Subject: Servo motor for washed-down machines

We build filling and portioning machines for dairies and meat plants. Their small axes need a brushless servo motor that stands in the open beside the product and is hosed down every shift. We need 1,000 a year, at about €1,000 each.

It must give 0.8 N m continuously at low speed, 2.7 N m in peaks, and 500 W at 8,000 rpm, from our 480 V three-phase drives. At mid-length the shaft end is pulled sideways with 191 N, plus 57 N along the shaft, at 3,000 rpm, or with 137 N at 8,000 rpm. The bearings should last 20,000 hours. At rest it takes knocks of 347 N sideways at the same place and 270 N inward on the tip. It sits level or shaft down. No holding brake is needed.

Cleaning means hot high-pressure jets (IP69K), caustic foam, then a cold rinse on a warm motor. Nothing outside may hold dirt, and no coating may flake. The air reaches 40 °C. Dry compressed air is at hand.

It bolts to a bare metal plate about 250 mm square, and that joint must be tight too. Interfaces:
- pilot 40 j6, 2.5 mm high; four tapped M5 holes on a 63 mm circle
- shaft end 9 j6, tip 30 mm from the mounting face, key 3 × 3 × 14, M3 centre hole
- nine-pin M23 hybrid connector carrying power and two-wire absolute feedback: 7 to 12 V, 18 bits a turn, 4,096 turns

Behind the plate there is a space 95 mm square and 220 mm long. On one side only, the connector may reach 200 mm from the shaft's axis. Fitters lift the motor overhead, so 6.5 kg is the limit.

You turn stainless steel and wind small motors. We know that this volume pays for one press die and a few small moulds, and no large tools.

## Design

## What the duty comes to

- 500 W at 8,000 rpm (838 rad/s) is 0.6 N m. The low-speed 0.8 N m sets the copper, and full speed sets the total heat.
- Eight poles at 8,000 rpm give 4 × 133 = 533 Hz in the iron.
- The side pull acts 15 mm ahead of the mounting face.
- A warm motor under a cold rinse draws in a breath. Seals must hold against that as well as against jets.

## Layout: torque, water and heat in one plain shell

| Choice | Taken | Alternative, and why it loses |
|---|---|---|
| Active length | two 25 mm rotor stacks, 200 mm overall | One stack needs twice the current: 30 W × 4 × 80/130 (turn lengths) = 74 W of copper loss. Three stacks make 225 mm, over the limit. |
| Shell | one-piece 316 with a screwed rear cover | Coated aluminium saves about 2 kg, but the coating can flake. Tie-bolted end shields put screw heads and another seam outside. |
| Shell blank | sawn bar | A casting still needs every seat and thread turned, and its tool is beyond the allowance. |
| Cooling | thick wall and flange | Round the whole shell, an air jacket with a 5 mm passage and a 3 mm skin makes 98 mm, over 95. Round the stator alone it fits, but adds two seams in the jets. |
| Rear bearing | in its own carrier | In the screwed cover, thread play would place the rotor, and opening the motor would free the shaft. |
| Connector | on a short tail | On the shell, its IP67 joint would be a direct way into the motor. |

## Heat through a stainless wall

Copper, iron, seal and bearings lose an estimated 65 W at full speed. The shell has about 0.05 m² of surface; at 10 W/m²K, air alone would mean a rise of 130 K. The plate must therefore take much of the heat. The wall round the stator is 9.25 mm thick to carry heat to the flange.

Even with both faces of the plate as warm as the shell, 65/(10 × (0.05 + 0.125)) = 37 K over 40 °C air makes 77 °C, and bare steel that hot burns at a touch. No washable guard fits the (95 − 82)/2 = 6.5 mm round the shell, and the plate would stay bare. The hot-surface sign (ISO 7010 W017) is therefore to be laser-annealed into both sides of the front barrel, flush and without a coat; the model lacks it so far. The manual has the motor cool before anyone touches it or the plate, and asks for the same sign on the plate.

The housing holds 0.39 litres of steel, about 3.1 kg. Carrying the rear's 82 mm diameter forward would add 0.85 kg and bring the motor to 6.35 kg, too near the limit. The front barrel therefore stays at 72.5 mm.

## Stator and rotor

Twelve slots take one coil a tooth, with short end turns. Each has 60 turns of 0.425 mm wire. Four coils in series make a phase, in star.

- **Torque:** the constant is an estimated 0.58 N m/A. 1.4 A gives 0.81 N m and 4.8 A gives 2.78 N m.
- **Voltage:** 0.58/√3 × 838 = 281 V between phases at 8,000 rpm, which leaves room under 480 V.
- **Copper loss:** 3 × 1.4² × 5.1 Ω hot = 30 W.

The 143 sheets make 50.05 mm. They measure 54.05 mm across in a 54 mm seat, so the stack is shrunk in and touches the shell. Filled epoxy carries heat from the end turns.

The rotor has sixteen magnets on two steel cores. The rows stand 7.5° apart, half the 15° cogging period. Each 4.1 g magnet pulls outward with 0.0041 × 0.0121 × 838² = 35 N. A 0.25 mm aramid band holds them at about 7 MPa. The air gap over it is 0.5 mm.

## Shaft and bearings as one cartridge

Two 12 × 28 × 8 bearings stand 129.5 mm apart. The front one carries 191 × 160/129.5 = 236 N. With a rating of 5.1 kN that gives (5,100/236)³ million turns, or 56,000 h at 3,000 rpm. The 8,000 rpm case gives about the same. The rear one carries 45 N across and up to 57 + 35 = 92 N along the shaft, worth 0.56 × 45 + 2 × 92 = 209 N, so it lasts longer. The knocks put 347 × 160/129.5 = 429 N across the front one and 270 + 35 = 305 N along the rear one. The static rating is 2.36 kN, and for so small a bearing a quarter of it, 590 N, may act along the shaft.

The rear bearing is clamped and takes thrust both ways, so the encoder beside it sees little growth. The front one slides, preloaded with about 35 N by a wave spring.

The shaft's weakest section under side load is the 8.5 mm undercut: 191 × 14.5/60.3 = 46 MPa running, and 83 MPa at the 347 N knock. Its notch at most doubles the running stress, to 92 MPa. The sharper corner at the front bearing's shoulder at most trebles 33 MPa, to 99 MPa. The fatigue limit of 316 is about 200 MPa.

Non-contact bearing seals save friction heat. Keeping water out is the shaft seal's job.

## Closing every way in

- **Shaft:** a greased PTFE lip on a hard sleeve. The track is 12.56 mm across and runs at 5.3 m/s. A slinger flush with the pilot shields it.
- **Plate:** a 2.6 mm O-ring in a 2 mm rebate, squeezed by 23%.
- **Cover and gland:** a gasket fills each seam, and metal stops set its squeeze at a fifth.
- **Cable:** the gland insert ends in a lip that slopes up the cable. A bevelled bore would leave a groove there, 0.5 mm wide and 0.75 mm deep.
- **Breathing:** an M5 port takes dry air at 0.1 bar, or a plug.

## Cable and feedback

The 14 mm hybrid cable enters through a gland 125 mm behind the face, and its braid ends on a contact ring there. Phase cores pass a notch in the carrier to a plug beside the encoder. The data pair plugs into the encoder, and earth has its own screw in the housing. The cable's brake pair is capped, as only a longer braked body uses it. A bought encoder meets the feedback format without electronics of our own.

## Materials and processes at 1,000 a year

| Pieces | Material | Process, and what it asks |
|---|---|---|
| Housing, cover, gland body and nut, air plug | 316 | turned from bar; round forms, few milled flats; the housing is laser-marked |
| Shaft | 316 | turned, seats ground in one holding |
| Laminations | M270-35A, 0.35 mm | stamped; 143,000 a year pay for the die |
| End insulators | PPS-GF40 | moulded; flat parting face, drafted fences |
| Gland insert | EPDM | moulded, parted at its shoulder |
| Gaskets | silicone | die-cut plain rings |
| Rotor cores | 11SMnPb30 | turned, broached, milled |
| Balancing rings | brass C360 | turned |
| Bearing carrier | 303 | turned, milled, ground; free-cutting, since it is not washed |
| Bearing cap | 6061-T6 | turned, drilled |
| Slinger | PTFE | turned |
| Plug bracket | S355, 2 mm | laser-cut, one bend, zinc-plated |
| Lead guard | phenolic tube | sawn, notched |
| Winding board | FR4 | four-layer ring |

Bearings, encoder, seal, magnets, cable, connector, keys and screws are bought.

## Assembly and service

1. Bond the stack, insulate, wind, and solder on the winding board.
2. Shrink the stator into the housing from the rear and pot it round a plug.
3. Fit the gland and finished cable while the rear of the housing is empty.
4. Build and balance the rotor, then press on the bearings and carrier.
5. Lower this cartridge in. The front bearing passes the stator with 0.25 mm of play, half the air gap.
6. Fit encoder, plugs and lead guard, then screw on the cover.
7. Fit seal and slinger from the front, then press in the key. The air plug and the flange O-ring come last.

For service, two M4 threads jack out the carrier with the rotor. The shaft seal is changed from the front.

## Check against the brief

| Target | Verdict |
|---|---|
| 0.8 and 2.7 N m | 0.81 and 2.78 N m estimated; to be tested |
| 500 W at 8,000 rpm | voltage suffices; winding near 110 °C is an estimate, to be tested |
| Shaft loads, 20,000 h | met for bearing fatigue, 56,000 h, for shaft fatigue, 99 of about 200 MPa, and for the knocks, 429 N on a bearing rated at 2.36 kN and 83 MPa in the shaft against a yield of over 200 MPa; grease life to be tested |
| IP69K, tight plate joint | body and plate joint to be tested; **missed** at the connector, which is IP67 |
| Caustic foam, cold rinse | to be tested, with the lasered sign, which must stay legible and free of rust; the connector's zinc and the cable's TPU jacket are the most doubtful pieces |
| No dirt traps or flaking coat | **missed**: the body has no coat, but the slinger's 0.6 mm gap can hold dirt; the connector has painted zinc and open grooves |
| Plate, shaft and connector interfaces; feedback | met: pilot 40 j6 × 2.5 mm, four M5 on 63 mm; shaft 9 j6, tip at 30 mm, key 3 × 3 × 14, M3; nine-pin M23; two wires, 7 to 12 V, 18 + 12 bits |
| 95 mm square, 220 mm long | met: 82 and 200 mm |
| Connector within 200 mm | met by the connector: 176.5 mm; its cover's room is open |
| 6.5 kg | met: 5.5 kg |
| Level or shaft down | met: shaft down, the rotor's 4 N stays below the spring's least 28 N, and the cover's 3 mm cone sheds water |
| One die, few small moulds | met: one press die and two small moulds, besides simple ring cutters for the gaskets |
| €1,000 | not costed; bar-turned shells, 303 inside and a bought encoder serve it, but a priced parts list must show it |

The connector needs a cover against jets: a closed stainless one over the mated pair, sealed on both cables, which also shuts in the paint and grooves. Its room and cost have to be worked out. A question for the buyer: may the slinger's gap stay, though it can be opened for cleaning only by taking the pressed-in key and then the slinger off the shaft?

Weak spots:
- The encoder may reach about 103 °C against its limit of 115 °C. A heat run must settle this before release.
- An outward pull of 57 N exceeds the preload, so the shaft can move by the rear bearing's internal play. If the buyer's machine cannot bear that, a stiffer spring is needed.
- Well over half of each housing blank becomes chips.

Open points, which the model below does not show yet:
- Release waits for the connector's cover, the hot-surface sign, the costing, the heat run and other tests, and the buyer's answers on the slinger and the shaft's play.

design.py (build123d, millimetres) builds the pieces and their assembly, and ends with product, the parts list, where each made piece names the folder of its shop programs. Its other words: bodies: what moves as one, the first standing still; joins: how the copies of a body hold; joints: a tree, each at 0 in the pose drawn; cables: drawn only; order: each copy with the way it comes from, and how far; show: about six seconds of the product at work; stands: false if it is held, hung or bolted down; mounted: what a wall, door or bench holds; in_place: wound, tied or threaded where it sits; carries: the load of its use; yearly: how many are made in a year; spec: the ratings, loads, sizes and flows of such a product; drives: what moves each axis; tools: tool points with their payload. Part 1 of 2:

FILE: design.py
"""Hygienic stainless servo motor, 63 mm bolt circle, two stacks, absolute encoder; the short body, which has no brake.

In the motor's own frame z runs from the mounting face to the rear and y points to the cable gland.
Turned outlines are lists of (diameter, z, corner): a positive corner is a radius, a negative one a chamfer.
"""
from functools import cache
from math import cos, radians, sin, tan

from build123d import *


# Flange to IEC 60072: pilot 40 j6, four M5 on a 63 circle
pilot_d, pilot_h = 40, 2.5
pilot_relief, pilot_relief_w = 0.4, 1  # undercut at its root, so that a plate with a sharp bore lies flat
bolt_circle, bolt_count, bolt_angle = 63, 4, 45
flange_thread, flange_tap_depth = 5, 9  # depth
flange_d, flange_t = 79, 10
rebate_lip_d, rebate_root_d, rebate_depth = 74.8, 73.8, 2  # dovetail that keeps the O-ring on
oring_bore, oring_cord = 74, 2.6  # AS568-150 as fitted, stretched from a bore of 72.7; the machine's plate squeezes it by 23%

# Shell
barrel_d, rear_d = 72.5, 82
step_at, blend_r = 104, 6
housing_len = 176.5
seam = 1.2
gasket_t, gasket_web = 1.5, 3  # free thickness, squeezed by a fifth
cover_len, cover_cone, cover_edge_r = 20.5, 3, 5
gland_at, flat_height, flat_len, flat_blend_r = 125, 35.5, 43, 3
port_at, port_angle, port_height, port_flat_len = gland_at, 45, 40.3, 15
port_thread, port_tap_depth = 5, 8  # in place of its plug it takes a fitting for 0.1 bar of dry air, so that cooling draws no water in

# Metric coarse threads: pitch and tap drill
pitch = {3: 0.5, 4: 0.7, 5: 0.8}
tap_drill = {d: round(d - p, 1) for d, p in pitch.items()}
fine_pitch, thread_relief = 1.5, 2.5

# Bearings 6001 C3 with non-contact seals: the rear one is clamped in its carrier, the front one floats on a wave spring
bearing_bore, bearing_d, bearing_w = 12, 28, 8
bearing_seat_d = bearing_d + 0.01  # H6
front_bearing_at, rear_bearing_at = 11.5, 141
shaft_ring_t, shaft_groove_d, shaft_groove_w = 1, 11.5, 1.1  # retaining ring DIN 471 12
wave_d, wave_bore, wave_t = 27, 21, 0.25
wave_room, wave_press = 2.5, 0.6  # pressed from both sides, it preloads the bearings with 35 N, 28 at the least

# Shaft seal 12 x 28 x 7, on a hard wear sleeve that can be renewed
seal_d, seal_w, seal_at = 28, 7, 0.5
wear_sleeve_len, wear_sleeve_t, wear_flange_d = 10, 0.28, 15.5

# Rooms in the housing
recess_d, web_bore, spring_room_d, wall_at = 29.2, 21, 27.5, 22
web_at, spring_at = seal_at + seal_w, front_bearing_at - wave_room
end_room_d, seat_d, lead_room_d = 52, 54, 55
seat_relief_d, seat_relief_w = 54.6, 2
shoulder_at, rear_room_d = 152, 70.4
cover_thread, cover_thread_len = 72, 9.5
carrier_thread, carrier_tap_depth = 4, 9
earth_angle, dowel_angle = 102, 26
dowel_d, dowel_hole, dowel_len, dowel_depth = 3, 2.98, 12, 5
spigot_len, cover_bore, cover_depth = 8.5, 67, 15.5

# Stator: 12 slots, needle-wound tooth coils of 60 turns that fill two thirds of their room
slots, first_tooth = 12, 255
stack_at, laminations, sheet_t = 31, 143, 0.35
stator_d = seat_d + 0.05
stator_bore = bearing_d + 0.5  # the front bearing leads the rotor through it, with half the play of the air gap
tooth_w, shoe_at, yoke_at, slot_mouth, slot_r = 4, 15.25, 23.4, 2, 0.5
index_d, index_angle = 2.5, 225  # the notch that turns the stack on the stacking mandrel and the shrinking tool
needle_lane, liner_t = 1.5, 0.25
insulator_d, insulator_t, fence_h, fence_draft = 51.4, 2.5, 5, 0.6
liner_over, wedge_over = insulator_t - liner_t, 4.3  # past each end of the stack: 2.5 of creepage from wire to iron
inner_fence, outer_fence = (0.95, 5.4), (1.5, 8.6)  # thickness, width
peg_d, peg_h, pegs = 1.2, 1.2, 3
coil_from, coil_to, coil_end_d, coil_end_spot = shoe_at + 2 * liner_t, yoke_at - 0.4, 0.5, (19, 2.3)
board_d, board_bore, board_t = 52.4, 29.5, 1.6
lead_angles = {"U": 240, "V": 270, "W": 300}  # U, V, W turns the shaft clockwise, seen on its end (IEC 60034-8)
lead_circle_r, sensor_angle = 24.2, 210
sensor_d, sensor_height, notch_w = 1.8, 5.6, 2.4
potting_end = 93
stack_len = laminations * sheet_t
stack_end = stack_at + stack_len
board_at = stack_end + insulator_t + fence_h
half_slot = radians(180 / slots)

# Shaft end to IEC 60072: 9 j6, key DIN 6885 A 3 x 3, centre hole DIN 332 D M3
shaft_d, shaft_out = 9, 30
key_w, key_len, keyway_depth, key_at, key_press = 3, 14, 1.8, -21, 0.02
end_thread, end_tap_depth, end_centre_d = 3, 9, 4.4
slinger_d, slinger_t, slinger_hub_d, slinger_len = 28, 2, 10, 5.3
slinger_at = slinger_t - pilot_h
undercut_d, undercut_w, undercut_angle, undercut_r = 8.5, 2.3, 15, 0.6  # grinding undercut at the shoulder

# Rotor: two stacks of eight poles
journal_d, collar_d, core_seat_d, waist_d = 12.004, 16, 14, 13.9  # the journals are k5
shaft_end = 157
poles, stacks, skew = 8, 2, 7.5
core_len, core_flats, core_d = 25, 21.6, 23
core_bore, ring_bore = core_seat_d + 0.03, core_seat_d - 0.03
core_key_w, core_key_len, core_keyway_depth, hub_keyway_depth = 5, 45, 3, 2.3  # DIN 6885 A 5 x 5
magnet_w, magnet_d, band_t = 8.85, 27, 0.25
magnet_play = 0.2  # the magnets go in between the fitted balancing rings, so they are shorter than their cores
magnet_len = core_len - magnet_play
ring_t = 3
taper_d, taper_len, taper_ratio = 8, 7, 3  # encoder taper 1:3
encoder_thread, encoder_tap_depth = 4, 18

# Carrier, encoder and plugs
carrier_d, carrier_t, carrier_spigot_len, carrier_eye_d = 70, 5, 13, 24
carrier_back = shoulder_at + carrier_t
cap_d, cap_t, cap_gap, cap_circle, cap_screws = 40, 3, 0.2, 34, 3
cap_tube_d, cap_bore, cap_tube_at = 19, 16, potting_end + 2
way_w, way_floor, way_r, way_edge = 24, cap_d / 2, 4.5, 0.4  # the two notches for the leads
small_thread, small_clearance, small_tap_depth = 3, 3.4, 7
encoder_d, encoder_depth, encoder_gap = 38.3, 34.7, 1.5
encoder_len = encoder_depth - taper_len
tether_t, tether_circle, tether_angle = 0.3, 46, 135
data_angle, probe_angle, jack_at = 115, 245, 179
bracket_t, bracket_bend_r, bracket_x, bracket_w, bracket_foot, bracket_h = 2, 3, 20, 11.4, 17.3, 22.5
bracket_screw_spot, bracket_tap_depth = (23.4, 10), 5
plug_x = bracket_x + bracket_w / 2
plug_pitch, socket_t, socket_tail, plug_tail, power_plug_at = 3, 6.4, 12, 11, 171
nose_t, nose_len, latch_h = 4, 8, 0.35
lug_t, lug_reach, lug_len, lock_washer_t = 0.8, 6.5, 8, 0.5
guard_d, guard_wall, guard_at, guard_len = 66, 1, 159.2, 31.8
screw_heads = {3: (5.5, 2.5), 4: (7, 3)}  # ISO 4762: head and key

# Gland
gland_thread, gland_foot_d, gland_foot_h = 25, 37.5, 6.3  # thread
gland_stub, gland_neck, gland_bore, gland_key = 8, 8, 20, 17
nut_d, nut_h, nut_flats, nut_mouth = 36, 17.2, 30, 20.3
nut_flat_at, nut_scallop_r = 7.7, 3
nut_seam, nut_gasket_t = 0.8, 1  # free thickness, squeezed by a fifth
insert_d, insert_nose, insert_squeeze, insert_lip = 23.4, 3, 0.5, 1
ring_seat, shield_h, shield_t, shield_reach = 2, 3, 0.25, 4
nut_at = flat_height + gland_foot_h
insert_at = nut_at + gland_neck

# Air plug
plug_collar_d, plug_flats, plug_h, plug_shank = 12, 8, 7.7, 7
plug_seam, plug_washer_t, plug_hex_at, plug_turn = 0.8, 1, 3.2, 7
plug_washer_bore = 8  # leaves the plug a stop face that bears its 1.2 N m

# Cable and M23 connector, as heights over the motor's axis
cable_d, cable_bore, braid_d = 14, 10.8, 12
jacket_from, jacket_to, braid_from = 44, 128, 31
power_core_d, signal_core_d, probe_core_d = 1.9, 1.3, 0.8
connector_d, connector_at, connector_nut_len = 27, 104.5, 17.5
sleeve_at, sleeve_len, mouth_at = 124.5, 36, 176.5
neck_d, clamp_len, nut_flat_h = 22, 9, 7
label_at, label_w, sleeve_flat_at, sleeve_flat_w = 14, 10, 8, 9.5  # the sleeve's raised field and its spanner flat
connector_bore, liner_bore, insert_floor_at, insert_floor_t = 20, 18.4, 160.5, 3.5
island_d, island_h, moat_w, moat_angles = 15.5, 1, 1.2, (-120, -60, 0, 60, 120)  # the raised fields round the pins
coding_ribs, power_pin_d, signal_pin_d = (45, 120, 225), 2.8, 1.8
power_pin_len, signal_pin_len, pin_tip_at, pin_setback = 24, 22, 174.3, 3.5
power_pins = [(5.3 * cos(radians(a)), 5.3 * sin(radians(a))) for a in (-90, -30, 30, 90)]  # U, V, W, earth
signal_pins = [(-5.4, -2.9, pin_setback), (-6.2, 0, pin_setback), (-5.4, 2.9, pin_setback), (-3.3, 0, 0), (0, 0, 0)]  # the brake option's, data, spare

axis_height = rear_d / 2


def polar(r, angle):
    return r * cos(radians(angle)), r * sin(radians(angle))


bolt_spots = [polar(bolt_circle / 2, bolt_angle + k * 360 / bolt_count) for k in range(bolt_count)]
earth_spot, dowel_spot = polar(bolt_circle / 2, earth_angle), polar(bolt_circle / 2, dowel_angle)
jacking_spots = [polar(bolt_circle / 2, a) for a in (0, 180)]
cap_spots = [polar(cap_circle / 2, k * 360 / cap_screws) for k in range(cap_screws)]
tether_spots = [polar(tether_circle / 2, tether_angle + a) for a in (0, 180)]
tooth_angles = [first_tooth + k * 360 / slots for k in range(slots)]
peg_circle_r = yoke_at + outer_fence[0] / 2
peg_angles = tooth_angles[::slots // pegs]


def section(*points):
    """The half section of a turned piece."""
    with BuildSketch(Plane.XZ) as half:
        Polygon(*[(d / 2, z) for d, z, *_ in points], align=None)
        for d, z, size in (p for p in points if len(p) == 3):
            corner = half.vertices().sort_by_distance((d / 2, z, 0))[0]
            fillet(corner, size) if size > 0 else chamfer(corner, -size)
    return half.sketch


def drilled_depth(thread, depth):
    return depth + 3 * pitch[thread]


def point(d):
    """The height of a 118 degree drill's point."""
    return d / 2 / tan(radians(59))


@cache
def tapped_hole(thread, depth):
    """A blind tapped hole that goes down from z = 0, with its countersink, run-out and drill point."""
    core, end = tap_drill[thread], drilled_depth(thread, depth)
    with BuildPart() as hole:
        revolve(section((0, 0), (thread + 0.4, 0), (thread, -0.2), (thread, -depth), (core, -depth), (core, -end), (0, -end - point(core))), Axis.Z)
    return hole.part


def ring(outer, inner, height):
    with BuildPart() as piece:
        with BuildSketch():
            Circle(outer / 2)
            Circle(inner / 2, mode=Mode.SUBTRACT)
        extrude(amount=height)
    return piece.part


def ramped_flat(height, middle, length, blend=0):
    """A flat across the shell at y = height that runs out at 45 degrees to both ends."""
    rise = rear_d / 2 - height + 1
    with BuildSketch(Plane.YZ) as side:
        Polygon((height, middle - length / 2), (height + rise, middle - length / 2 - rise),
                (height + rise, middle + length / 2 + rise), (height, middle + length / 2), align=None)
        if blend:
            fillet(side.vertices().group_by(Axis.X)[0], blend)
    return side.sketch


UP = (Align.CENTER, Align.CENTER, Align.MIN)
DOWN = (Align.CENTER, Align.CENTER, Align.MAX)
FORWARD = Rot(180, 0, 0)
GLAND_SEAT = Plane((0, flat_height, gland_at), x_dir=(0, 0, -1), z_dir=(0, 1, 0)).location
PORT_SEAT = Rot(0, 0, -port_angle) * Plane((0, port_height, port_at), x_dir=(0, 0, -1), z_dir=(0, 1, 0)).location


# ---------------------------------------------------------------- shell

step_end = step_at + (rear_d - barrel_d) / 2
bearing_shoulder_at = front_bearing_at + bearing_w
cover_thread_from = housing_len - cover_thread_len
housing_front = [
    (recess_d, -pilot_h), (pilot_d, -pilot_h, -0.3), (pilot_d, -pilot_relief_w),
    (pilot_d - 2 * pilot_relief, pilot_relief - pilot_relief_w), (pilot_d - 2 * pilot_relief, 0, pilot_relief),
    (rebate_lip_d, 0, 0.3), (rebate_root_d, rebate_depth, 0.4), (flange_d, rebate_depth, 0.3),
    (flange_d, flange_t, 1), (barrel_d, flange_t + (flange_d - barrel_d) / 2, blend_r),
    (barrel_d, step_at, blend_r), (rear_d, step_end, blend_r)]
housing_rooms = [
    (rear_room_d, shoulder_at, 0.4), (lead_room_d, shoulder_at, -0.5), (lead_room_d, stack_end + 3), (seat_d, stack_end + 1),
    (seat_d, stack_at), (end_room_d, stack_at), (end_room_d, wall_at, 1)]
housing_pocket = [(stator_bore - 0.1, wall_at), (bearing_seat_d, wall_at - 0.7), (bearing_seat_d, front_bearing_at - 0.6), (spring_room_d, front_bearing_at - 1.1)]
housing_nose = [(recess_d, -pilot_h), (recess_d, slinger_at), (seal_d, seal_at), (seal_d, web_at, 0.2), (web_bore, web_at), (web_bore, spring_at)]


def make_housing():
    """The seal stops on the front of a web, and the wave spring on its back."""
    with BuildPart() as housing:
        revolve(section(*housing_front, (rear_d, housing_len), (cover_thread, housing_len, -0.3), (cover_thread, cover_thread_from),
                        (rear_room_d, cover_thread_from), *housing_rooms, *housing_pocket, (spring_room_d, spring_at), *housing_nose[:0:-1]), Axis.Z)
        # Reliefs behind the stator seat and the cover thread
        for d, z, width in ((seat_relief_d, stack_at, seat_relief_w), (cover_thread + 0.4, cover_thread_from - thread_relief, thread_relief)):
            with Locations((0, 0, z)):
                Cylinder(d / 2, width, align=UP, mode=Mode.SUBTRACT)
        # Cable entry, M25 x 1.5
        extrude(ramped_flat(flat_height, gland_at, flat_len, flat_blend_r), rear_d / 2, both=True, mode=Mode.SUBTRACT)
        with Locations(GLAND_SEAT):
            CounterSinkHole(gland_thread / 2, gland_thread / 2 + 0.3, flat_height / 2, 90)
        # Air port
        extrude(ramped_flat(port_height, port_at, port_flat_len).rotate(Axis.Z, -port_angle), rear_d / 4, both=True, mode=Mode.SUBTRACT)
        with Locations(PORT_SEAT):
            add(tapped_hole(port_thread, port_tap_depth), mode=Mode.SUBTRACT)
            Cylinder(tap_drill[port_thread] / 2, port_height / 2, align=DOWN, mode=Mode.SUBTRACT)
        # Mounting holes
        with Locations(*[Pos(*spot) * FORWARD for spot in bolt_spots]):
            add(tapped_hole(flange_thread, flange_tap_depth), mode=Mode.SUBTRACT)
        # Holes for the carrier, the earth screw and the dowel
        with Locations(*[(*spot, shoulder_at) for spot in [*bolt_spots, earth_spot]]):
            add(tapped_hole(carrier_thread, carrier_tap_depth), mode=Mode.SUBTRACT)
        with Locations((*dowel_spot, shoulder_at)):
            CounterSinkHole(dowel_hole / 2, dowel_d / 2 + 0.3, dowel_depth + 2, 90)
    return housing.part


stop_d = rear_d - 2 * gasket_web - 0.2
cover_dome = [(0, cover_len + cover_cone), (rear_d, cover_len, cover_edge_r), (rear_d, seam)]
cover_spigot = [(cover_bore, -spigot_len), (cover_thread, -spigot_len, -1), (cover_thread, 0), (stop_d, 0), (stop_d, seam), (rear_d, seam)]
cover_room = [(cover_bore, -spigot_len, -0.6), (cover_bore, cover_depth, 2), (0, cover_depth)]


def make_rear_cover():
    """A strap wrench screws it into the housing, M72 x 1.5 and greased, until its stop face at z = 0 bears."""
    with BuildPart() as cover:
        revolve(section(*cover_spigot[1:-1], *cover_dome[::-1], *cover_room[::-1]), Axis.Z)
        with Locations((0, 0, -thread_relief)):
            add(ring(rear_d, cover_thread - 2.2, thread_relief), mode=Mode.SUBTRACT)
    return cover.part


def make_cover_gasket():
    return ring(rear_d, rear_d - 2 * gasket_web, gasket_t)


def make_flange_o_ring():
    with BuildPart() as oring:
        Torus((oring_bore + oring_cord) / 2, oring_cord / 2)
    return oring.part


seal_lip_at, seal_lip_t, seal_case_t, seal_rim_t = 4, 0.8, 0.5, 0.5
seal_case_d, seal_eye_d = seal_d - 2 * seal_rim_t, 17
track_d = journal_d + 2 * wear_sleeve_t


def make_seal_case():
    """Two thin pressed cups clamp the lip; two self-tapping screws pierce the front one and draw the seal out."""
    t, inner, lip_back = seal_case_t, seal_case_d - 2 * seal_case_t, seal_lip_at + seal_lip_t
    with BuildPart() as case:
        revolve(section((seal_eye_d + 1, 0), (seal_case_d, 0, 0.6), (seal_case_d, seal_w), (inner, seal_w), (inner, lip_back + t), (seal_eye_d, lip_back + t),
                        (seal_eye_d, lip_back), (inner, lip_back), (inner, seal_lip_at), (seal_eye_d + 1, seal_lip_at), (seal_eye_d + 1, seal_lip_at - t),
                        (inner, seal_lip_at - t), (inner, t), (seal_eye_d + 1, t)), Axis.Z)
    return case.part


def make_seal_rim():
    """The rubber on the case's outside, which seals in the bore; drawn free."""
    with BuildPart() as rim:
        revolve(section((seal_case_d, 0.6), (seal_d + 0.2, 0.6), (seal_d + 0.2, seal_w - 1.2), (seal_d - 0.5, seal_w), (seal_case_d, seal_w)), Axis.Z)
    return rim.part


def make_seal_lip():
    """Greased, it looks outward, against the jets; drawn free, smaller than the sleeve."""
    bore, outer, tip = track_d - 0.6, seal_case_d - 2 * seal_case_t, seal_lip_at - 2
    with BuildPart() as lip:
        revolve(section((bore, tip), (bore + 2 * seal_lip_t, tip), (bore + 2 * seal_lip_t + 0.6, seal_lip_at, 0.8), (outer, seal_lip_at),
                        (outer, seal_lip_at + seal_lip_t), (bore + 0.8, seal_lip_at + seal_lip_t, 1.6)), Axis.Z)
    return lip.part


def make_wear_sleeve():
    """Pressed on with sealant until its flange, at z = 0, meets the bearing; a worn one is slit and peeled off."""
    bore = journal_d - 0.03
    with BuildPart() as sleeve:
        revolve(section((bore, 0, 0.5), (wear_flange_d, 0), (wear_flange_d, wear_sleeve_t), (track_d, wear_sleeve_t, 0.2),
                        (track_d, wear_sleeve_len - 0.6), (bore + 0.2, wear_sleeve_len), (bore, wear_sleeve_len)), Axis.Z)
    return sleeve.part


def ramp(larger, smaller):
    """The length of the undercut's slope between two diameters."""
    return (larger - smaller) / 2 / tan(radians(undercut_angle))


slinger_press, slinger_mouth = 0.25, 9.5  # PTFE outgrows the shaft when hot, and must still grip it
slinger_bore = shaft_d - slinger_press
slinger_lead_in = [(slinger_mouth, 0), (slinger_bore, ramp(slinger_mouth, slinger_bore))]
slinger_face = [(slinger_bore, slinger_len), (slinger_hub_d, slinger_len), (slinger_hub_d + 1.4, slinger_t, 1.5), (slinger_d, slinger_t, 0.4), (slinger_d, 0)]


def make_slinger():
    """Drawn free: it is stretched onto the shaft, and the back of its bore closes into the undercut; a wire hook behind its rim draws it off"""
    with BuildPart() as slinger:
        revolve(section(*slinger_face, *slinger_lead_in), Axis.Z)
    return slinger.part


plug_head = [(0, plug_h), (plug_flats + 1.1, plug_h, -0.3), (plug_flats + 1.1, plug_hex_at), (plug_collar_d, plug_hex_at - 1.2), (plug_collar_d, plug_seam)]
plug_stop_d = plug_washer_bore - 0.1
plug_relief = 1.6
plug_stem = [(0, -plug_shank), (port_thread, -plug_shank, -0.6), (port_thread, 0), (plug_stop_d, 0), (plug_stop_d, plug_seam), (plug_collar_d, plug_seam)]


def make_air_plug():
    with BuildPart() as plug:
        revolve(section(*plug_stem, *plug_head[-2::-1]), Axis.Z)
        with Locations((0, 0, -plug_relief)):
            add(ring(plug_collar_d, port_thread - 1.2, plug_relief), mode=Mode.SUBTRACT)
        with BuildSketch(Plane.XY.offset(plug_hex_at)):
            Circle(plug_collar_d)
            RegularPolygon(plug_flats / 2, 6, major_radius=False, mode=Mode.SUBTRACT)
        extrude(amount=plug_h, mode=Mode.SUBTRACT)
    return plug.part


def make_plug_washer():
    return ring(plug_collar_d, plug_washer_bore, plug_washer_t)


# ---------------------------------------------------------------- cable entry

gland_stop_d = gland_foot_d - 2 * gasket_web - 0.2
gland_top = gland_foot_h + gland_neck
gland_lower = [(gland_key, -gland_stub), (gland_thread, -gland_stub, -1), (gland_thread, 0), (gland_stop_d, 0), (gland_stop_d, seam), (gland_foot_d, seam)]
gland_upper = [(gland_bore, gland_top), (gland_thread, gland_top, -1), (gland_thread, gland_foot_h), (nut_d + 0.4, gland_foot_h),
               (gland_foot_d, gland_foot_h - 1.3, 2), (gland_foot_d, seam)]
gland_room = [(gland_bore, gland_top, -0.3), (gland_bore, ring_seat, 0.4), (gland_key, ring_seat)]


def make_gland_body():
    """Its stop face lies on the housing's flat; a hexagon key in its bore tightens it"""
    with BuildPart() as body:
        revolve(section(*gland_lower, *gland_upper[-2:0:-1], *gland_room), Axis.Z)
        with Locations((0, 0, -thread_relief), (0, 0, gland_foot_h)):
            add(ring(gland_thread + 1, gland_thread - 2.2, thread_relief), mode=Mode.SUBTRACT)
        with BuildSketch(Plane.XY.offset(-gland_stub)):
            RegularPolygon(gland_key / 2 + 0.05, 6, major_radius=False)
        extrude(amount=gland_stub + ring_seat, mode=Mode.SUBTRACT)
    return body.part


nut_thread_len, nut_cone_at, nut_cone_len = gland_neck + 0.5, 12.2, 3.5
nut_outside = [(nut_mouth, nut_h), (nut_mouth + 2, nut_h, 4), (nut_flats + 3.2, nut_h - 2.2, 2), (nut_flats + 3.2, nut_flat_at + 1, 6),
               (nut_d, 3.6, 4), (nut_d, nut_seam)]
nut_stop_d = nut_d - 2 * gasket_web - 0.2
nut_foot = [(nut_stop_d, nut_seam), (nut_stop_d, 0)]
nut_inside = [(insert_d, nut_cone_at), (nut_mouth, nut_cone_at + nut_cone_len), (nut_mouth, nut_h)]


def make_gland_nut():
    """Its stop face lies on the body, inside a gasket that keeps the thread dry."""
    with BuildPart() as nut:
        revolve(section(*nut_outside, *nut_foot, (gland_thread, 0, -0.3), (gland_thread, nut_thread_len), (insert_d, nut_thread_len), *nut_inside[:-1]), Axis.Z)
        with Locations((0, 0, nut_thread_len - 0.5)):
            Cylinder(gland_thread / 2 + 0.2, thread_relief, align=UP, mode=Mode.SUBTRACT)
        # Six spanner flats that run out in a radius, so that no corner holds dirt
        for k in range(6):
            with BuildSketch(Plane.YZ.rotated((0, 0, 60 * k))) as scallop:
                with Locations((nut_flats / 2, nut_flat_at)):
                    RectangleRounded(nut_h, nut_h, nut_scallop_r, align=Align.MIN)
            extrude(amount=nut_d / 2, both=True, mode=Mode.SUBTRACT)
    return nut.part


insert_top = nut_h - gland_neck - 0.2
insert_waist = nut_cone_at - gland_neck


def make_gland_insert():
    """Drawn free: the nut's cone presses it onto the cable, and its lip leaves no groove there."""
    with BuildPart() as insert:
        cone_end = insert_waist + nut_cone_len
        revolve(section((cable_d - 2 * insert_squeeze, -insert_nose), (gland_bore - 0.2, -insert_nose, -0.5), (gland_bore, 0), (insert_d, 0),
                        (insert_d, insert_waist + 2 * insert_squeeze), (nut_mouth + insert_squeeze, cone_end + insert_squeeze), (nut_mouth, insert_top),
                        (cable_d + 1, insert_top), (cable_d - 2 * insert_squeeze, insert_top + insert_lip)), Axis.Z)
    return insert.part


def make_gland_gasket():
    return ring(gland_foot_d, gland_foot_d - 2 * gasket_web, gasket_t)


def make_nut_gasket():
    return ring(nut_d, nut_d - 2 * gasket_web, nut_gasket_t)


def make_shield_ring():
    """Rolled from strip and slit, drawn free; its eight fingers lean the way that the cable comes, and bear on the braid with their heels"""
    outer, heel, root, t = gland_bore + 0.3, braid_d - 0.4, gland_key - 0.2, shield_t
    with BuildPart() as spring:
        revolve(section((outer, shield_h), (outer, 0, 0.6), (root, 0), (heel + 2 * t, -shield_reach), (heel + 1.2 + 2 * t, -shield_reach - 1), (heel + 1.4, -shield_reach - 1.2),
                        (heel, -shield_reach), (root - t, t), (outer - 2 * t, t, 0.35), (outer - 2 * t, shield_h)), Axis.Z)
        with PolarLocations(root / 4, 8):
            Box(root / 2, 1, 3 * shield_reach, mode=Mode.SUBTRACT)
        Box(gland_bore, 0.6, 3 * shield_reach, align=(Align.MIN, Align.CENTER, Align.CENTER), mode=Mode.SUBTRACT)
    return spring.part


def make_cable_jacket():
    return ring(cable_d, cable_bore, jacket_to - jacket_from)


def make_cable_braid():
    return ring(braid_d, cable_bore, jacket_from - braid_from)


def make_connector_nut():
    with BuildPart() as nut:
        revolve(section((cable_d, 0), (connector_d, 0, 1), (connector_d, connector_nut_len, 0.6), (neck_d, connector_nut_len), (neck_d, clamp_len), (cable_d, clamp_len)), Axis.Z)
        with Locations((0, connector_d / 2, 0), (0, -connector_d / 2, 0)):
            Box(connector_d, 2, nut_flat_h, align=UP, mode=Mode.SUBTRACT)
    return nut.part


shell_at = connector_at + clamp_len


def shell_waist():
    """The shell's section under the sleeve, with a flat that keeps the sleeve from turning."""
    with BuildSketch() as waist:
        Circle(neck_d / 2 - 0.5)
        with Locations((neck_d / 2 - 1.2, 0)):
            Rectangle(2, neck_d, align=(Align.MIN, Align.CENTER), mode=Mode.SUBTRACT)
    return waist.sketch


def make_connector_shell():
    """M23 coupler, from inside the clamp nut to the mouth."""
    nose, top, floor = sleeve_at + sleeve_len - shell_at, mouth_at - shell_at, insert_floor_at - shell_at
    with BuildPart() as shell:
        revolve(section((0, 0), (neck_d, 0), (neck_d, sleeve_at - shell_at), (0, sleeve_at - shell_at)), Axis.Z)
        extrude(shell_waist(), nose)
        revolve(section((0, nose), (21.8, nose), (21.8, nose + 0.6), (23, nose + 1.2), (23, nose + 3), (22.6, nose + 3.2), (22.6, nose + 4.7), (22.2, nose + 5),
                        (22.2, top - 5.5), (21.2, top - 5), (21.2, top, 0.2), (0, top)), Axis.Z)
        Cylinder(liner_bore / 2 - 1, top, align=UP, mode=Mode.SUBTRACT)
        with Locations((0, 0, floor)):
            Cylinder(connector_bore / 2, top, align=UP, mode=Mode.SUBTRACT)
            add(make_connector_insert(), mode=Mode.SUBTRACT)
    return shell.part


def make_connector_sleeve():
    with BuildPart() as sleeve:
        with BuildSketch() as outline:
            Circle(connector_d / 2 - 0.1)
            Polygon((0, -label_w), (label_at, -label_w / 2), (label_at, label_w / 2), (0, label_w), align=None)
            fillet(outline.vertices().filter_by(lambda v: v.X > label_at - 1), 1)
            fillet(outline.vertices().filter_by(lambda v: 0 < v.X < label_at - 1.5), 3)
        extrude(amount=sleeve_len)
        fillet(sleeve.edges().filter_by(Plane.XY), 0.6)
        with Locations((-connector_d / 2, 0, sleeve_flat_at)):
            Box(4, connector_d, sleeve_flat_w, align=UP, mode=Mode.SUBTRACT)
        extrude(shell_waist(), sleeve_len, mode=Mode.SUBTRACT)
    return sleeve.part


@cache
def make_connector_insert():
    height = mouth_at - insert_floor_at
    with BuildPart() as insert:
        Cylinder(connector_bore / 2, height, align=UP)
        with Locations((0, 0, insert_floor_t - 1)):  # catches in the shell
            Box(3, connector_bore + 1, 2)
        with Locations((0, 0, insert_floor_t)):
            Cylinder(liner_bore / 2, height, align=UP, mode=Mode.SUBTRACT)
        with BuildSketch(Plane.XY.offset(insert_floor_t)):
            Circle(island_d / 2)
            with Locations(*[Rot(0, 0, a) for a in moat_angles]):
                Rectangle(island_d, moat_w, align=(Align.MIN, Align.CENTER), mode=Mode.SUBTRACT)
            RegularPolygon(signal_pin_d / 2 + 2 * moat_w - 0.4, 6, mode=Mode.SUBTRACT)
            Circle(signal_pin_d / 2 + 0.5)
        extrude(amount=island_h)
        with Locations(*[Rot(0, 0, a) * Pos(liner_bore / 2, 0, insert_floor_t) for a in coding_ribs]):
            Box(1.2, 1.6, height - insert_floor_t - 0.5, align=UP)
        with Locations(*[(*spot, pin_tip_at - insert_floor_at) for spot in power_pins]):
            add(make_power_pin(), mode=Mode.SUBTRACT)
        with Locations(*[(x, y, pin_tip_at - back - insert_floor_at) for x, y, back in signal_pins]):
            add(make_signal_pin(), mode=Mode.SUBTRACT)
    return insert.part


def contact_pin(d, length):
    """Either of its two collars catches in the insert's floor, as the pin leads or is set back"""
    with BuildPart() as pin:
        Cylinder(d / 2, length, align=DOWN)
        fillet(pin.edges().sort_by(Axis.Z)[-1], 0.4 * d)
        with Locations(*[(0, 0, insert_floor_at + insert_floor_t / 2 - pin_tip_at + back) for back in (0, pin_setback)]):
            Cylinder(d / 2 + 0.2, 1)
    return pin.part


@cache
def make_power_pin():
    return contact_pin(power_pin_d, power_pin_len)


@cache
def make_signal_pin():
    return contact_pin(signal_pin_d, signal_pin_len)


# ---------------------------------------------------------------- stator

def beside_tooth(along, across):
    """A point given from the tooth's centre line, in the frame of the slot that lies clockwise of it."""
    return along * cos(half_slot) + across * sin(half_slot), along * sin(half_slot) - across * cos(half_slot)


def up_to_lane(along, lane):
    """How far from the tooth's centre line a lane of that width begins, in the middle of the slot."""
    return along * tan(half_slot) - lane / 2 / cos(half_slot)


def slot_outline(mouth_r):
    """The corners (x, y, radius) of the slot on the x axis, from its mouth at mouth_r round to the other side."""
    side = [(mouth_r, slot_mouth / 2, 0), (*beside_tooth(shoe_at, up_to_lane(shoe_at, slot_mouth)), 0.3),
            (*beside_tooth(shoe_at, tooth_w / 2), slot_r), (*beside_tooth(yoke_at, tooth_w / 2), slot_r)]
    return [(x, -y, r) for x, y, r in side] + [(yoke_at / cos(half_slot), 0, slot_r)] + side[::-1]


@cache
def stator_outline(outer, bore):
    """Yoke and teeth, with a slot on the x axis."""
    corners = slot_outline(bore / 2 - 1)
    with BuildSketch() as slot:
        Polygon(*[c[:2] for c in corners], align=None)
        for x, y, r in corners[1:-1]:
            fillet(slot.vertices().sort_by_distance((x, y, 0))[0], r)
    with BuildSketch() as outline:
        Circle(outer / 2)
        Circle(bore / 2, mode=Mode.SUBTRACT)
        with PolarLocations(0, slots):
            add(slot.sketch, mode=Mode.SUBTRACT)
    return outline.sketch


index_spot = polar(stator_d / 2, index_angle)


def make_lamination():
    with BuildPart() as lamination:
        extrude(stator_outline(stator_d, stator_bore), sheet_t)
        with Locations(index_spot):
            Hole(index_d / 2)
    return lamination.part


@cache
def make_end_insulator():
    """Covers one end of the stack; its fences keep the end turns in, and its pegs carry the winding board."""
    with BuildPart() as insulator:
        extrude(stator_outline(insulator_d, stator_bore), insulator_t)
        with BuildSketch(Plane.XY.offset(insulator_t)):
            for middle, size in ((shoe_at - inner_fence[0] / 2, inner_fence), (peg_circle_r, outer_fence)):
                with PolarLocations(middle, slots, first_tooth):
                    Rectangle(*size)
        extrude(amount=fence_h, taper=fence_draft)
        with Locations(*[(*polar(peg_circle_r, a), insulator_t + fence_h) for a in peg_angles]):
            Cone(peg_d / 2, peg_d / 2 - 0.1, peg_h, align=UP)
    return insulator.part


liner_len = stack_len + 2 * liner_over


def liner_corners(inset):
    """The folds of the slot liner, inset from the iron; its lips reach past the shoes' tips."""
    side = [beside_tooth(shoe_at + inset, up_to_lane(shoe_at + inset, needle_lane)), beside_tooth(shoe_at + inset, tooth_w / 2 + inset),
            beside_tooth(yoke_at - inset, tooth_w / 2 + inset)]
    return [(x, -y) for x, y in side] + [((yoke_at - inset) / cos(half_slot), 0)] + side[::-1]


@cache
def make_slot_liner():
    outer, inner = liner_corners(0), liner_corners(liner_t)
    with BuildPart() as liner:
        with BuildSketch():
            with BuildLine():
                FilletPolyline(*outer, radius=slot_r)
                FilletPolyline(*inner, radius=slot_r - liner_t)
                Line(outer[0], inner[0])
                Line(outer[-1], inner[-1])
            make_face()
        extrude(amount=liner_len, dir=(0, 0, 1))
    return liner.part


@cache
def make_slot_wedge():
    """Slid into the needle's lane after winding: its feet lie on the liner's lips and shut the slot, and its doubled web parts the two phases."""
    under, toe = shoe_at + liner_t, tooth_w / 2 + liner_t + 0.3
    side = [beside_tooth(under, toe), beside_tooth(coil_from, toe), beside_tooth(coil_from, up_to_lane(coil_from, 2 * liner_t)), (yoke_at + 0.4, liner_t)]
    with BuildPart() as wedge:
        with BuildSketch():
            Polygon((under / cos(half_slot), 0), *[(x, -y) for x, y in side], *side[::-1], align=None)
        extrude(amount=stack_len + 2 * wedge_over)
    return wedge.part


@cache
def make_coil():
    """Sixty turns on the tooth that lies along x; both ends are threaded through the winding board, then cut. z = 0 is the stack's middle."""
    window = (tooth_w + 2 * liner_t, stack_len + 2 * insulator_t)
    with BuildPart() as coil:
        for x in (coil_from, coil_to):
            build = up_to_lane(x, needle_lane) - window[0] / 2
            with BuildSketch(Plane.YZ.offset(x)):
                RectangleRounded(window[0] + 2 * build, window[1] + 2 * build, build + liner_t)
        loft(ruled=True)
        with Locations(*[(coil_end_spot[0], side * coil_end_spot[1], window[1] / 2 + 1) for side in (-1, 1)]):
            Cylinder(coil_end_d / 2, fence_h + board_t - 0.4, align=UP)
        with BuildSketch(Plane.YZ):
            RectangleRounded(*window, liner_t)
        extrude(amount=yoke_at, mode=Mode.SUBTRACT)
    return coil.part


coil_pads = [[(Rot(0, 0, a) * Pos(coil_end_spot[0], side * coil_end_spot[1])).position for side in (-1, 1)] for a in tooth_angles]
lead_pads = {phase: polar(lead_circle_r, a) for phase, a in lead_angles.items()}
coil_hole_d, lead_hole_d, peg_hole_d = 0.8, 1.3, 1.4


@cache
def make_winding_board():
    """Joins four coils in series for each phase, makes the star point and takes the three phase leads."""
    with BuildPart() as board:
        with BuildSketch():
            Circle(board_d / 2)
            Circle(board_bore / 2, mode=Mode.SUBTRACT)
            with Locations(Rot(0, 0, sensor_angle) * Pos(board_d / 2, 0)):
                SlotCenterToCenter(board_d - 2 * lead_circle_r, notch_w, mode=Mode.SUBTRACT)
        extrude(amount=board_t)
        for d, spots in ((coil_hole_d, [p for pair in coil_pads for p in pair]), (lead_hole_d, lead_pads.values()),
                         (peg_hole_d, [polar(peg_circle_r, a) for a in peg_angles])):
            with Locations(*spots):
                Hole(d / 2)
    return board.part


sensor_at = stack_end + sensor_height


@cache
def make_winding_sensor():
    """Lies between two end turns; its sleeve leads out of the potting."""
    with BuildPart() as sensor:
        with BuildSketch(Plane.YZ.offset(coil_end_spot[0])):
            Circle(sensor_d / 2)
        extrude(amount=lead_circle_r - coil_end_spot[0])
        with Locations((lead_circle_r, 0, -sensor_d / 2 - 0.2)):
            Cylinder(sensor_d / 2 + 0.15, potting_end - sensor_at + 2, align=UP)
    return sensor.part


insulator_places = [Pos(0, 0, stack_at) * FORWARD, Pos(0, 0, stack_end)]
liner_places = [Pos(0, 0, stack_at - liner_over) * Rot(0, 0, k * 360 / slots) for k in range(slots)]
wedge_places = [Pos(0, 0, liner_over - wedge_over) * place for place in liner_places]
coil_places = [Pos(0, 0, stack_at + stack_len / 2) * Rot(0, 0, a) for a in tooth_angles]
sensor_place = Pos(0, 0, sensor_at) * Rot(0, 0, sensor_angle)


def make_potting():
    """Poured under vacuum round a straight expanding plug, which fills the stator's bore, shuts the bearing's pocket and is drawn to the rear.

    It buries both ends of the winding, out to the housing, and fills the slots.
    """
    front, rear, film = stack_at - insulator_t, stack_end + insulator_t, 0.02
    with BuildPart() as resin:
        revolve(section((stator_bore, wall_at), (end_room_d, wall_at, 1), (end_room_d, stack_at), (insulator_d, stack_at), (insulator_d, front), (stator_bore, front)), Axis.Z)
        revolve(section((stator_bore, rear), (insulator_d, rear), (insulator_d, stack_end), (seat_d, stack_end), (seat_d, stack_end + 1),
                        (lead_room_d, stack_end + 3), (lead_room_d, potting_end), (stator_bore, potting_end)), Axis.Z)
        with BuildSketch(Plane.XY.offset(front)):
            with PolarLocations(0, slots):
                # The mouth up to the liner's lips, and the lane up to the liner's floor
                Rectangle(shoe_at + 0.2, slot_mouth - 2 * film, align=(Align.MIN, Align.CENTER))
                Rectangle(yoke_at + 0.3, needle_lane - 2 * film, align=(Align.MIN, Align.CENTER))
            Circle(stator_bore / 2 + film, mode=Mode.SUBTRACT)
        extrude(amount=rear - front)
        for piece, places in ((make_slot_wedge(), wedge_places), (make_end_insulator(), insulator_places), (make_coil(), coil_places),
                              (make_winding_sensor(), [sensor_place]), (make_winding_board(), [Pos(0, 0, board_at)])):
            with Locations(*places):
                add(piece, mode=Mode.SUBTRACT)
        with Locations(*[(*pad, board_at) for pad in lead_pads.values()]):
            Cylinder(power_core_d / 2 + 0.1, potting_end - board_at, align=UP, mode=Mode.SUBTRACT)
    return resin.part


# ---------------------------------------------------------------- rotor

cores_end = stack_at + stacks * core_len
rotor_at, rotor_end = stack_at - ring_t, cores_end + ring_t
shaft_groove_at = rear_bearing_at + bearing_w
shaft_undercut = [(shaft_d, slinger_at - undercut_w), (undercut_d, slinger_at - undercut_w + ramp(shaft_d, undercut_d)), (undercut_d, slinger_at, undercut_r)]
shaft_front = [(journal_d - 1, slinger_at), (journal_d, slinger_at + 1.5), (journal_d, bearing_shoulder_at, 0.2), (collar_d, bearing_shoulder_at, -0.3)]
shaft_rear = [
    (journal_d, shaft_end, -0.5), (journal_d, rear_bearing_at, 0.2), (waist_d, rear_bearing_at), (waist_d, rotor_end + 1.5), (core_seat_d, rotor_end + 0.5),
    (core_seat_d, rotor_at, 0.2), (collar_d, rotor_at, -0.3)]
taper_end_d = taper_d - (taper_len + 1) / taper_ratio
shaft_taper = [(taper_d + 0.6, shaft_end), (taper_d - 0.2, shaft_end - 0.2 * taper_ratio), (taper_end_d, shaft_end - taper_len - 1)]
keyways = [  # diameter, place, width, length, depth
    (shaft_d, key_at, key_w, key_len, keyway_depth), (core_seat_d, stack_at + core_len, core_key_w, core_key_len, core_keyway_depth)]


def keyway_floor(d, z, depth):
    return Plane((0, d / 2 - depth, z), x_dir=(0, 0, 1), z_dir=(0, 1, 0))


def make_shaft():
    with BuildPart() as shaft:
        revolve(section((0, -shaft_out), (shaft_d, -shaft_out, -0.5), *shaft_undercut, *shaft_front, *shaft_rear[::-1], *shaft_taper, (0, shaft_end - taper_len - 1)), Axis.Z)
        with Locations((0, 0, shaft_groove_at)):
            add(ring(collar_d, shaft_groove_d, shaft_groove_w), mode=Mode.SUBTRACT)
        for d, z, width, length, depth in keyways:
            with BuildSketch(keyway_floor(d, z, depth)):
                SlotOverall(length, width - key_press)
            extrude(amount=width, mode=Mode.SUBTRACT)
        with Locations(Pos(0, 0, -shaft_out) * FORWARD):
            add(tapped_hole(end_thread, end_tap_depth), mode=Mode.SUBTRACT)
            CounterSinkHole(tap_drill[end_thread] / 2, end_centre_d / 2, end_tap_depth, 60)
        with Locations((0, 0, shaft_end)):
            add(tapped_hole(encoder_thread, encoder_tap_depth), mode=Mode.SUBTRACT)
    return shaft.part


def parallel_key(width, length):
    with BuildPart() as key:
        with BuildSketch():
            SlotOverall(length, width)
        extrude(amount=width)
        chamfer(key.edges().filter_by(Plane.XY), 0.2)
    return key.part


def make_key():
    return parallel_key(key_w, key_len)


def make_core_key():
    return parallel_key(core_key_w, core_key_len)


def bush(outer, bore, length, edge=0.3):
    return section((bore, 0, -edge), (outer, 0, -edge), (outer, length, -edge), (bore, length, -edge))


hub_keyway_w, hub_keyway_to = core_key_w + 0.02, core_seat_d / 2 + hub_keyway_depth


def make_rotor_core():
    """One stack's iron, with a flat for each magnet. The flats stand half the skew from the keyway, and the second core is turned end for end"""
    with BuildPart() as core:
        revolve(bush(core_d, core_bore, core_len), Axis.Z)
        with BuildSketch():
            RegularPolygon(core_flats / 2, poles, major_radius=False, rotation=180 / poles + skew / 2)
        extrude(amount=core_len, mode=Mode.INTERSECT)
        Box(hub_keyway_to, hub_keyway_w, core_len, align=(Align.MIN, Align.CENTER, Align.MIN), mode=Mode.SUBTRACT)
    return core.part


def make_magnet():
    with BuildPart() as magnet:
        with BuildSketch():
            Circle(magnet_d / 2)
            with Locations((core_flats / 2, 0)):
                Rectangle(magnet_d, magnet_w, align=(Align.MIN, Align.CENTER), mode=Mode.INTERSECT)
        extrude(amount=magnet_len)
    return magnet.part


def make_rotor_band():
    return ring(magnet_d + 2 * band_t, magnet_d, stacks * core_len)


def make_balancing_ring():
    """Shuts the magnets in, and gives the metal that is drilled away in balancing"""
    with BuildPart() as balancing_ring:
        revolve(bush(magnet_d, ring_bore, ring_t), Axis.Z)
    return balancing_ring.part


ball_circle, ball_d = 20, 4.8


def make_bearing_inner_ring():
    with BuildPart() as inner:
        revolve(section((bearing_bore, 0, -0.3), (17.1, 0), (17.1, bearing_w), (bearing_bore, bearing_w, -0.3)), Axis.Z)
        with Locations((0, 0, bearing_w / 2)):
            Torus(ball_circle / 2, ball_d / 2 + 0.05, mode=Mode.SUBTRACT)
    return inner.part


def make_bearing_outer_ring():
    with BuildPart() as outer:
        revolve(section((17.2, 0.3), (22.2, 0.3), (22.2, 0), (bearing_d, 0, -0.3), (bearing_d, bearing_w, -0.3), (22.2, bearing_w),
                        (22.2, bearing_w - 0.3), (17.2, bearing_w - 0.3)), Axis.Z)
        with Locations((0, 0, bearing_w / 2)):
            Torus(ball_circle / 2, ball_d / 2)
    return outer.part


def make_shaft_retaining_ring():
    r, back, lug = shaft_groove_d / 2, 1.8, 3.3
    with BuildPart() as clip:
        with BuildSketch():
            with Locations((0, -back / 4)):
                Circle(r + back * 3 / 4)
            Circle(r, mode=Mode.SUBTRACT)
            with Locations(*[polar(r + lug / 2, 90 + side * 17) for side in (-1, 1)]):
                Circle(lug / 2 - 0.1)
                Circle(lug / 5, mode=Mode.SUBTRACT)
            Polygon((0, 0), polar(2 * r, 90 + 7), polar(2 * r, 90 - 7), align=None, mode=Mode.SUBTRACT)
        extrude(amount=shaft_ring_t)
    return clip.part


def make_wave_spring():
    """Three waves, drawn at their free height."""
    rise = (wave_room + 2 * wave_press - wave_t) / 2
    edges = [Edge.make_spline([Vector(*polar(d / 2, a), rise * (1 + cos(radians(3 * a)))) for a in range(0, 360, 10)], periodic=True)
             for d in (wave_bore, wave_d)]
    with BuildPart() as spring:
        add(Solid.extrude(Face.make_surface_from_curves(*edges), (0, 0, wave_t)))
    return spring.part


# ---------------------------------------------------------------- carrier and encoder

carrier_front, carrier_seat_at = -carrier_spigot_len, rear_bearing_at + bearing_w - shoulder_at
carrier_spigot_d = lead_room_d - 0.03
carrier_outside = [(bearing_seat_d, carrier_front), (carrier_spigot_d, carrier_front, -0.8), (carrier_spigot_d, 0, 0.4), (carrier_d, 0, -0.5), (carrier_d, carrier_t, -0.3)]
carrier_inside = [(bearing_seat_d, carrier_front, -0.6), (bearing_seat_d, carrier_seat_at, 0.2), (carrier_eye_d, carrier_seat_at), (carrier_eye_d, carrier_t, -0.5)]
carrier_clearance, carrier_dowel_hole = 4.5, dowel_d + 0.1


def make_bearing_carrier():
    """Holds the rear bearing, and the encoder on its back; z = 0 lies on the housing's shoulder. It goes in and comes out with the rotor."""
    with BuildPart() as carrier:
        revolve(section(*carrier_outside[1:], *carrier_inside[::-1]), Axis.Z)
        # Notches for the cable's cores and the earth lug, and for the stator's leads, with broken edges
        with BuildSketch() as notches:
            with PolarLocations(way_floor + way_w / 2, 2, 90):
                RectangleRounded(way_w, way_w, way_r)
        extrude(amount=carrier_spigot_len, both=True, mode=Mode.SUBTRACT)
        for plane in (Plane.XY.offset(carrier_t - way_edge), Plane.XY.reverse().offset(carrier_spigot_len - way_edge)):
            extrude(plane * notches.sketch, way_edge, taper=-45, mode=Mode.SUBTRACT)
        with Locations(*[(*spot, carrier_t) for spot in bolt_spots]):
            Hole(carrier_clearance / 2)
        with Locations((*dowel_spot, carrier_t)):
            Hole(carrier_dowel_hole / 2)
        # Two of its own screws jack it out by these threads
        with Locations(*[(*spot, carrier_t) for spot in jacking_spots]):
            CounterSinkHole(carrier_thread / 2, carrier_thread / 2 + 0.2, carrier_t, 90)
        with Locations(*[(*spot, carrier_t) for spot in tether_spots], *[Pos(*spot, carrier_front) * FORWARD for spot in cap_spots]):
            add(tapped_hole(small_thread, small_tap_depth), mode=Mode.SUBTRACT)
        with Locations((*bracket_screw_spot, carrier_t)):
            add(tapped_hole(small_thread, bracket_tap_depth), mode=Mode.SUBTRACT)
    return carrier.part


cap_at = shoulder_at + carrier_front - cap_gap - cap_t
cap_nose, cap_end, cap_spigot_d = rear_bearing_at - cap_at, cap_tube_at - cap_at, bearing_d - 0.1
cap_tube = [(cap_bore, cap_end), (cap_tube_d, cap_end, -0.5), (cap_tube_d, 0, 2), (cap_d, 0, -0.5), (cap_d, cap_t)]
cap_spigot = [(carrier_eye_d, cap_nose), (cap_spigot_d, cap_nose, -0.3), (cap_spigot_d, cap_t, 0.4), (cap_d, cap_t)]
cap_recess = [(carrier_eye_d, cap_nose), (carrier_eye_d, cap_nose - 1.2, 0.4), (cap_bore, cap_nose - 1.2, -0.5)]


def make_bearing_cap():
    """Its spigot clamps the rear bearing's outer ring, and its tube keeps the leads off the shaft; z = 0 lies under the screws' heads."""
    with BuildPart() as cap:
        revolve(section(*cap_tube, *cap_spigot[-2::-1], *cap_recess[1:]), Axis.Z)
        with Locations(*cap_spots):
            Hole(small_clearance / 2)
    return cap.part


guard_notch_w, guard_notch_h = screw_heads[carrier_thread][0] - 0.04, carrier_back + carrier_thread - guard_at


def make_lead_guard():
    """Stands round the plugs and leads, so that the cover turns clear of them; its notches are pushed onto the heads of the carrier's screws."""
    with BuildPart() as guard:
        add(ring(guard_d, guard_d - 2 * guard_wall, guard_len))
        with PolarLocations(bolt_circle / 2, bolt_count, bolt_angle):
            Box(guard_notch_w, guard_notch_w, guard_notch_h, align=UP, mode=Mode.SUBTRACT)
    return guard.part


encoder_seat, encoder_shaft_d = 4, 10
jack_size = (6, 6.4, 3.6)  # along the radius, across, along the axis
jack_places = [Rot(0, 0, a) * Pos(encoder_d / 2, 0, jack_at - shaft_end) for a in (data_angle, probe_angle)]


def make_encoder_body():
    """z = 0 is the end of the motor's shaft; a keyed socket each for the data pair and the winding sensor."""
    with BuildPart() as body:
        revolve(section((encoder_shaft_d + 0.2, encoder_gap), (encoder_d - 2, encoder_gap, -0.5), (encoder_d - 2, 13), (encoder_d, 13),
                        (encoder_d, encoder_len, 1.5), (8, encoder_len), (8, 14.2), (encoder_shaft_d + 0.2, 14.2)), Axis.Z)
        with Locations(*jack_places):
            add(make_encoder_plug(), mode=Mode.SUBTRACT)
    return body.part


def make_encoder_shaft():
    with BuildPart() as shaft:
        revolve(section((4.3, -taper_len), (taper_d - taper_len / taper_ratio, -taper_len), (taper_d, 0), (taper_d, 1), (encoder_shaft_d, 1),
                        (encoder_shaft_d, 14), (7.4, 14), (7.4, encoder_seat), (4.3, encoder_seat)), Axis.Z)
    return shaft.part


def make_encoder_tether():
    """Stiff about the axis and soft along it."""
    step, end = encoder_d / 2 - 0.5, tether_circle / 2 + 3.5
    with BuildPart() as tether:
        with BuildSketch(Plane.XZ):
            Polygon((0, encoder_gap - tether_t), (step - tether_t, encoder_gap - tether_t), (step + 1 - tether_t, 0), (end, 0), (end, tether_t),
                    (step + 1, tether_t), (step, encoder_gap), (0, encoder_gap), align=None)
            mirror(about=Plane.YZ)
        extrude(amount=encoder_d / 2, both=True)
        with BuildSketch():
            Circle(encoder_d / 2 - 3)
            SlotOverall(2 * end - 0.2, 7)
            Circle(encoder_shaft_d, mode=Mode.SUBTRACT)
            with PolarLocations(tether_circle / 2, 2):
                Circle(1.6, mode=Mode.SUBTRACT)
        extrude(amount=encoder_gap, mode=Mode.INTERSECT)
    return tether.part

@cache
def make_encoder_plug():
    with BuildPart() as plug:
        Box(*jack_size)
        with Locations((0, 1, jack_size[2] / 2)):  # key
            Box(jack_size[0], 1, 1.2)
        with Locations((-1.5, 0, -jack_size[2] / 2)):  # latch
            Cone(0.8, 0.4, latch_h, align=UP, rotation=(180, 0, 0))
    return plug.part


socket_w = len(lead_angles) * plug_pitch + 0.8
bracket_window_at, bracket_window = power_plug_at - carrier_back, (socket_t + 0.2, socket_w + 0.2)
bracket_holes = [(bracket_screw_spot, small_clearance), (dowel_spot, dowel_d + 0.3)]
bracket_corner = 3


def make_plug_bracket():
    """Stands on the carrier beside the encoder, held by one screw and the carrier's dowel."""
    half = bracket_t / 2
    with BuildPart() as bracket:
        with BuildSketch(Plane.YZ.offset(bracket_x)) as side:
            Polygon((-half, 0), (bracket_foot, 0), (bracket_foot, bracket_t), (half, bracket_t), (half, bracket_h), (-half, bracket_h), align=None)
            fillet(side.vertices().sort_by_distance((-half, 0, 0))[0], bracket_bend_r + bracket_t)
            fillet(side.vertices().sort_by_distance((half, bracket_t, 0))[0], bracket_bend_r)
        extrude(amount=bracket_w)
        fillet(bracket.edges().filter_by(Axis.Z).group_by(Axis.Y)[-1] + bracket.edges().filter_by(Axis.Y).group_by(Axis.Z)[-1], bracket_corner)
        with BuildSketch(Plane.XZ):
            with Locations((plug_x, bracket_window_at)):
                Rectangle(*bracket_window)
        extrude(amount=bracket_t, both=True, mode=Mode.SUBTRACT)
        for spot, d in bracket_holes:
            with Locations(spot):
                Hole(d / 2)
    return bracket.part


@cache
def plug_nose():
    """One cut corner keys it, and a knob on its side latches it."""
    with BuildPart() as nose:
        with BuildSketch(Plane.XZ) as outline:
            Rectangle(nose_t, socket_w - 1.6)
            chamfer(outline.vertices().sort_by_distance((socket_t, socket_w, 0))[0], 1)
        extrude(amount=nose_len / 2, both=True)
        with Locations(Pos(nose_t / 2, nose_len / 4, 0) * Rot(0, 90, 0)):
            Cone(0.8, 0.4, latch_h, align=UP)
    return nose.part


def make_power_socket():
    """Snaps into the bracket between a collar and two barbs, and opens toward +y."""
    with BuildPart() as socket:
        with Locations((0, -socket_tail, 0)):
            Box(socket_t, socket_tail + nose_len / 2, socket_w, align=(Align.CENTER, Align.MIN, Align.CENTER))
        with Locations((0, -bracket_t / 2, 0)):
            Box(socket_t + 1.6, 1.2, socket_w + 1, align=(Align.CENTER, Align.MAX, Align.CENTER))
        with BuildSketch():
            with Locations((0, bracket_t / 2)):
                Trapezoid(socket_t + 1, 2, 76, align=(Align.CENTER, Align.MIN))
        extrude(amount=1.5, both=True)
        add(plug_nose(), mode=Mode.SUBTRACT)
    return socket.part


def make_power_plug():
    with BuildPart() as plug:
        add(plug_nose())
        with Locations((0, nose_len / 2, 0)):
            Box(socket_t - 1, plug_tail - nose_len / 2, socket_w, align=(Align.CENTER, Align.MIN, Align.CENTER))
    return plug.part


def make_earth_lug():
    """Its tongue lies along -x, and its barrel hangs over the shoulder's edge, toward the gland."""
    with BuildPart() as lug:
        with BuildSketch():
            Circle(3.5)
            SlotCenterPoint((-lug_reach / 2, 0), (-lug_reach, 0), 3.6)
            Circle(2.15, mode=Mode.SUBTRACT)
        extrude(amount=lug_t)
        with Locations((-lug_reach, 0)):
            Cylinder(1.7, lug_len, align=DOWN)
    return lug.part


def make_lock_washer():
    """Serrated and dished, drawn pressed flat."""
    return ring(7, 4.3, lock_washer_t)


def socket_screw(d, length):
    """ISO 4762."""
    head, key = screw_heads[d]
    with BuildPart() as screw:
        revolve(section((0, -length), (d, -length, -0.12 * d), (d, 0), (head, 0), (head, d, -0.1 * d), (0, d)), Axis.Z)
        with BuildSketch(Plane.XY.offset(d)):
            RegularPolygon(key / 2, 6, major_radius=False)
        extrude(amount=-0.55 * d, mode=Mode.SUBTRACT)
    return screw.part


def make_carrier_screw():
    return socket_screw(carrier_thread, 12)


def make_earth_screw():
    return socket_screw(carrier_thread, 8)


def make_encoder_screw():
    return socket_screw(encoder_thread, 20)


def make_cap_screw():
    return socket_screw(small_thread, 8)


def make_small_screw():
    return socket_screw(small_thread, 6)


def make_dowel():
    with BuildPart() as dowel:
        Cylinder(dowel_d / 2, dowel_len, align=UP)
        chamfer(dowel.edges().filter_by(GeomType.CIRCLE), 0.3)
    return dowel.part


# ---------------------------------------------------------------- places

MOTOR = Plane((0, 0, axis_height), x_dir=(0, -1, 0), z_dir=(-1, 0, 0)).location
GLAND, PORT = MOTOR * GLAND_SEAT, MOTOR * PORT_SEAT


def at(z, spot=(0, 0), turn=0):
    """A place z behind the mounting face."""
    return MOTOR * Pos(*spot, z) * Rot(0, 0, turn)


def on_cable(height, spot=(0, 0)):
    """A place on the cable, at a height over the motor's axis."""
    return GLAND * Pos(*spot, height - flat_height)


key_places = [MOTOR * keyway_floor(d, z, depth).location for d, z, _, _, depth in keyways]
core_places = [at(stack_at, turn=90), at(cores_end, turn=90) * FORWARD]
magnet_places = [core * Pos(0, 0, magnet_play / 2) * Rot(0, 0, skew / 2 + k * 360 / poles) for core in core_places for k in range(poles)]
bearing_places = [at(front_bearing_at), at(rear_bearing_at)]

if __name__ == "__main__":
    lamination, magnet, core = make_lamination(), make_magnet(), make_rotor_core()
    balancing_ring, inner, outer = make_balancing_ring(), make_bearing_inner_ring(), make_bearing_outer_ring()
    carrier_screw, cap_screw, small_screw = make_carrier_screw(), make_cap_screw(), make_small_screw()
    power_pin, signal_pin = make_power_pin(), make_signal_pin()
    assembly = Compound(children=[
        at(0) * make_housing(),  # Housing-1
        at(housing_len) * make_rear_cover(),  # Rear cover-1
        at(housing_len + (seam - gasket_t) / 2) * make_cover_gasket(),  # Cover gasket-1
        at(rebate_depth - oring_cord / 2) * make_flange_o_ring(),  # Flange O-ring-1
        at(seal_at) * make_seal_case(),  # Seal case-1
        at(seal_at) * make_seal_rim(),  # Seal rim-1
        at(seal_at) * make_seal_lip(),  # Seal lip-1
        PORT * Rot(0, 0, plug_turn) * make_air_plug(),  # Air plug-1
        PORT * Pos(0, 0, (plug_seam - plug_washer_t) / 2) * make_plug_washer(),  # Plug washer-1
        *[at(stack_at + k * sheet_t) * lamination for k in range(laminations)],  # Lamination
        *[MOTOR * place * make_end_insulator() for place in insulator_places],  # End insulator
        *[MOTOR * place * make_slot_liner() for place in liner_places],  # Slot liner
        *[MOTOR * place * make_slot_wedge() for place in wedge_places],  # Slot wedge
        *[MOTOR * place * make_coil() for place in coil_places],  # Coil
        at(board_at) * make_winding_board(),  # Winding board-1
        MOTOR * sensor_place * make_winding_sensor(),  # Winding sensor-1
        at(0) * make_potting(),  # Potting-1
        at(0) * make_shaft(),  # Shaft-1
        key_places[0] * make_key(),  # Key-1
        key_places[1] * make_core_key(),  # Core key-1
        at(front_bearing_at) * FORWARD * make_wear_sleeve(),  # Wear sleeve-1
        at(slinger_at) * FORWARD * make_slinger(),  # Slinger-1
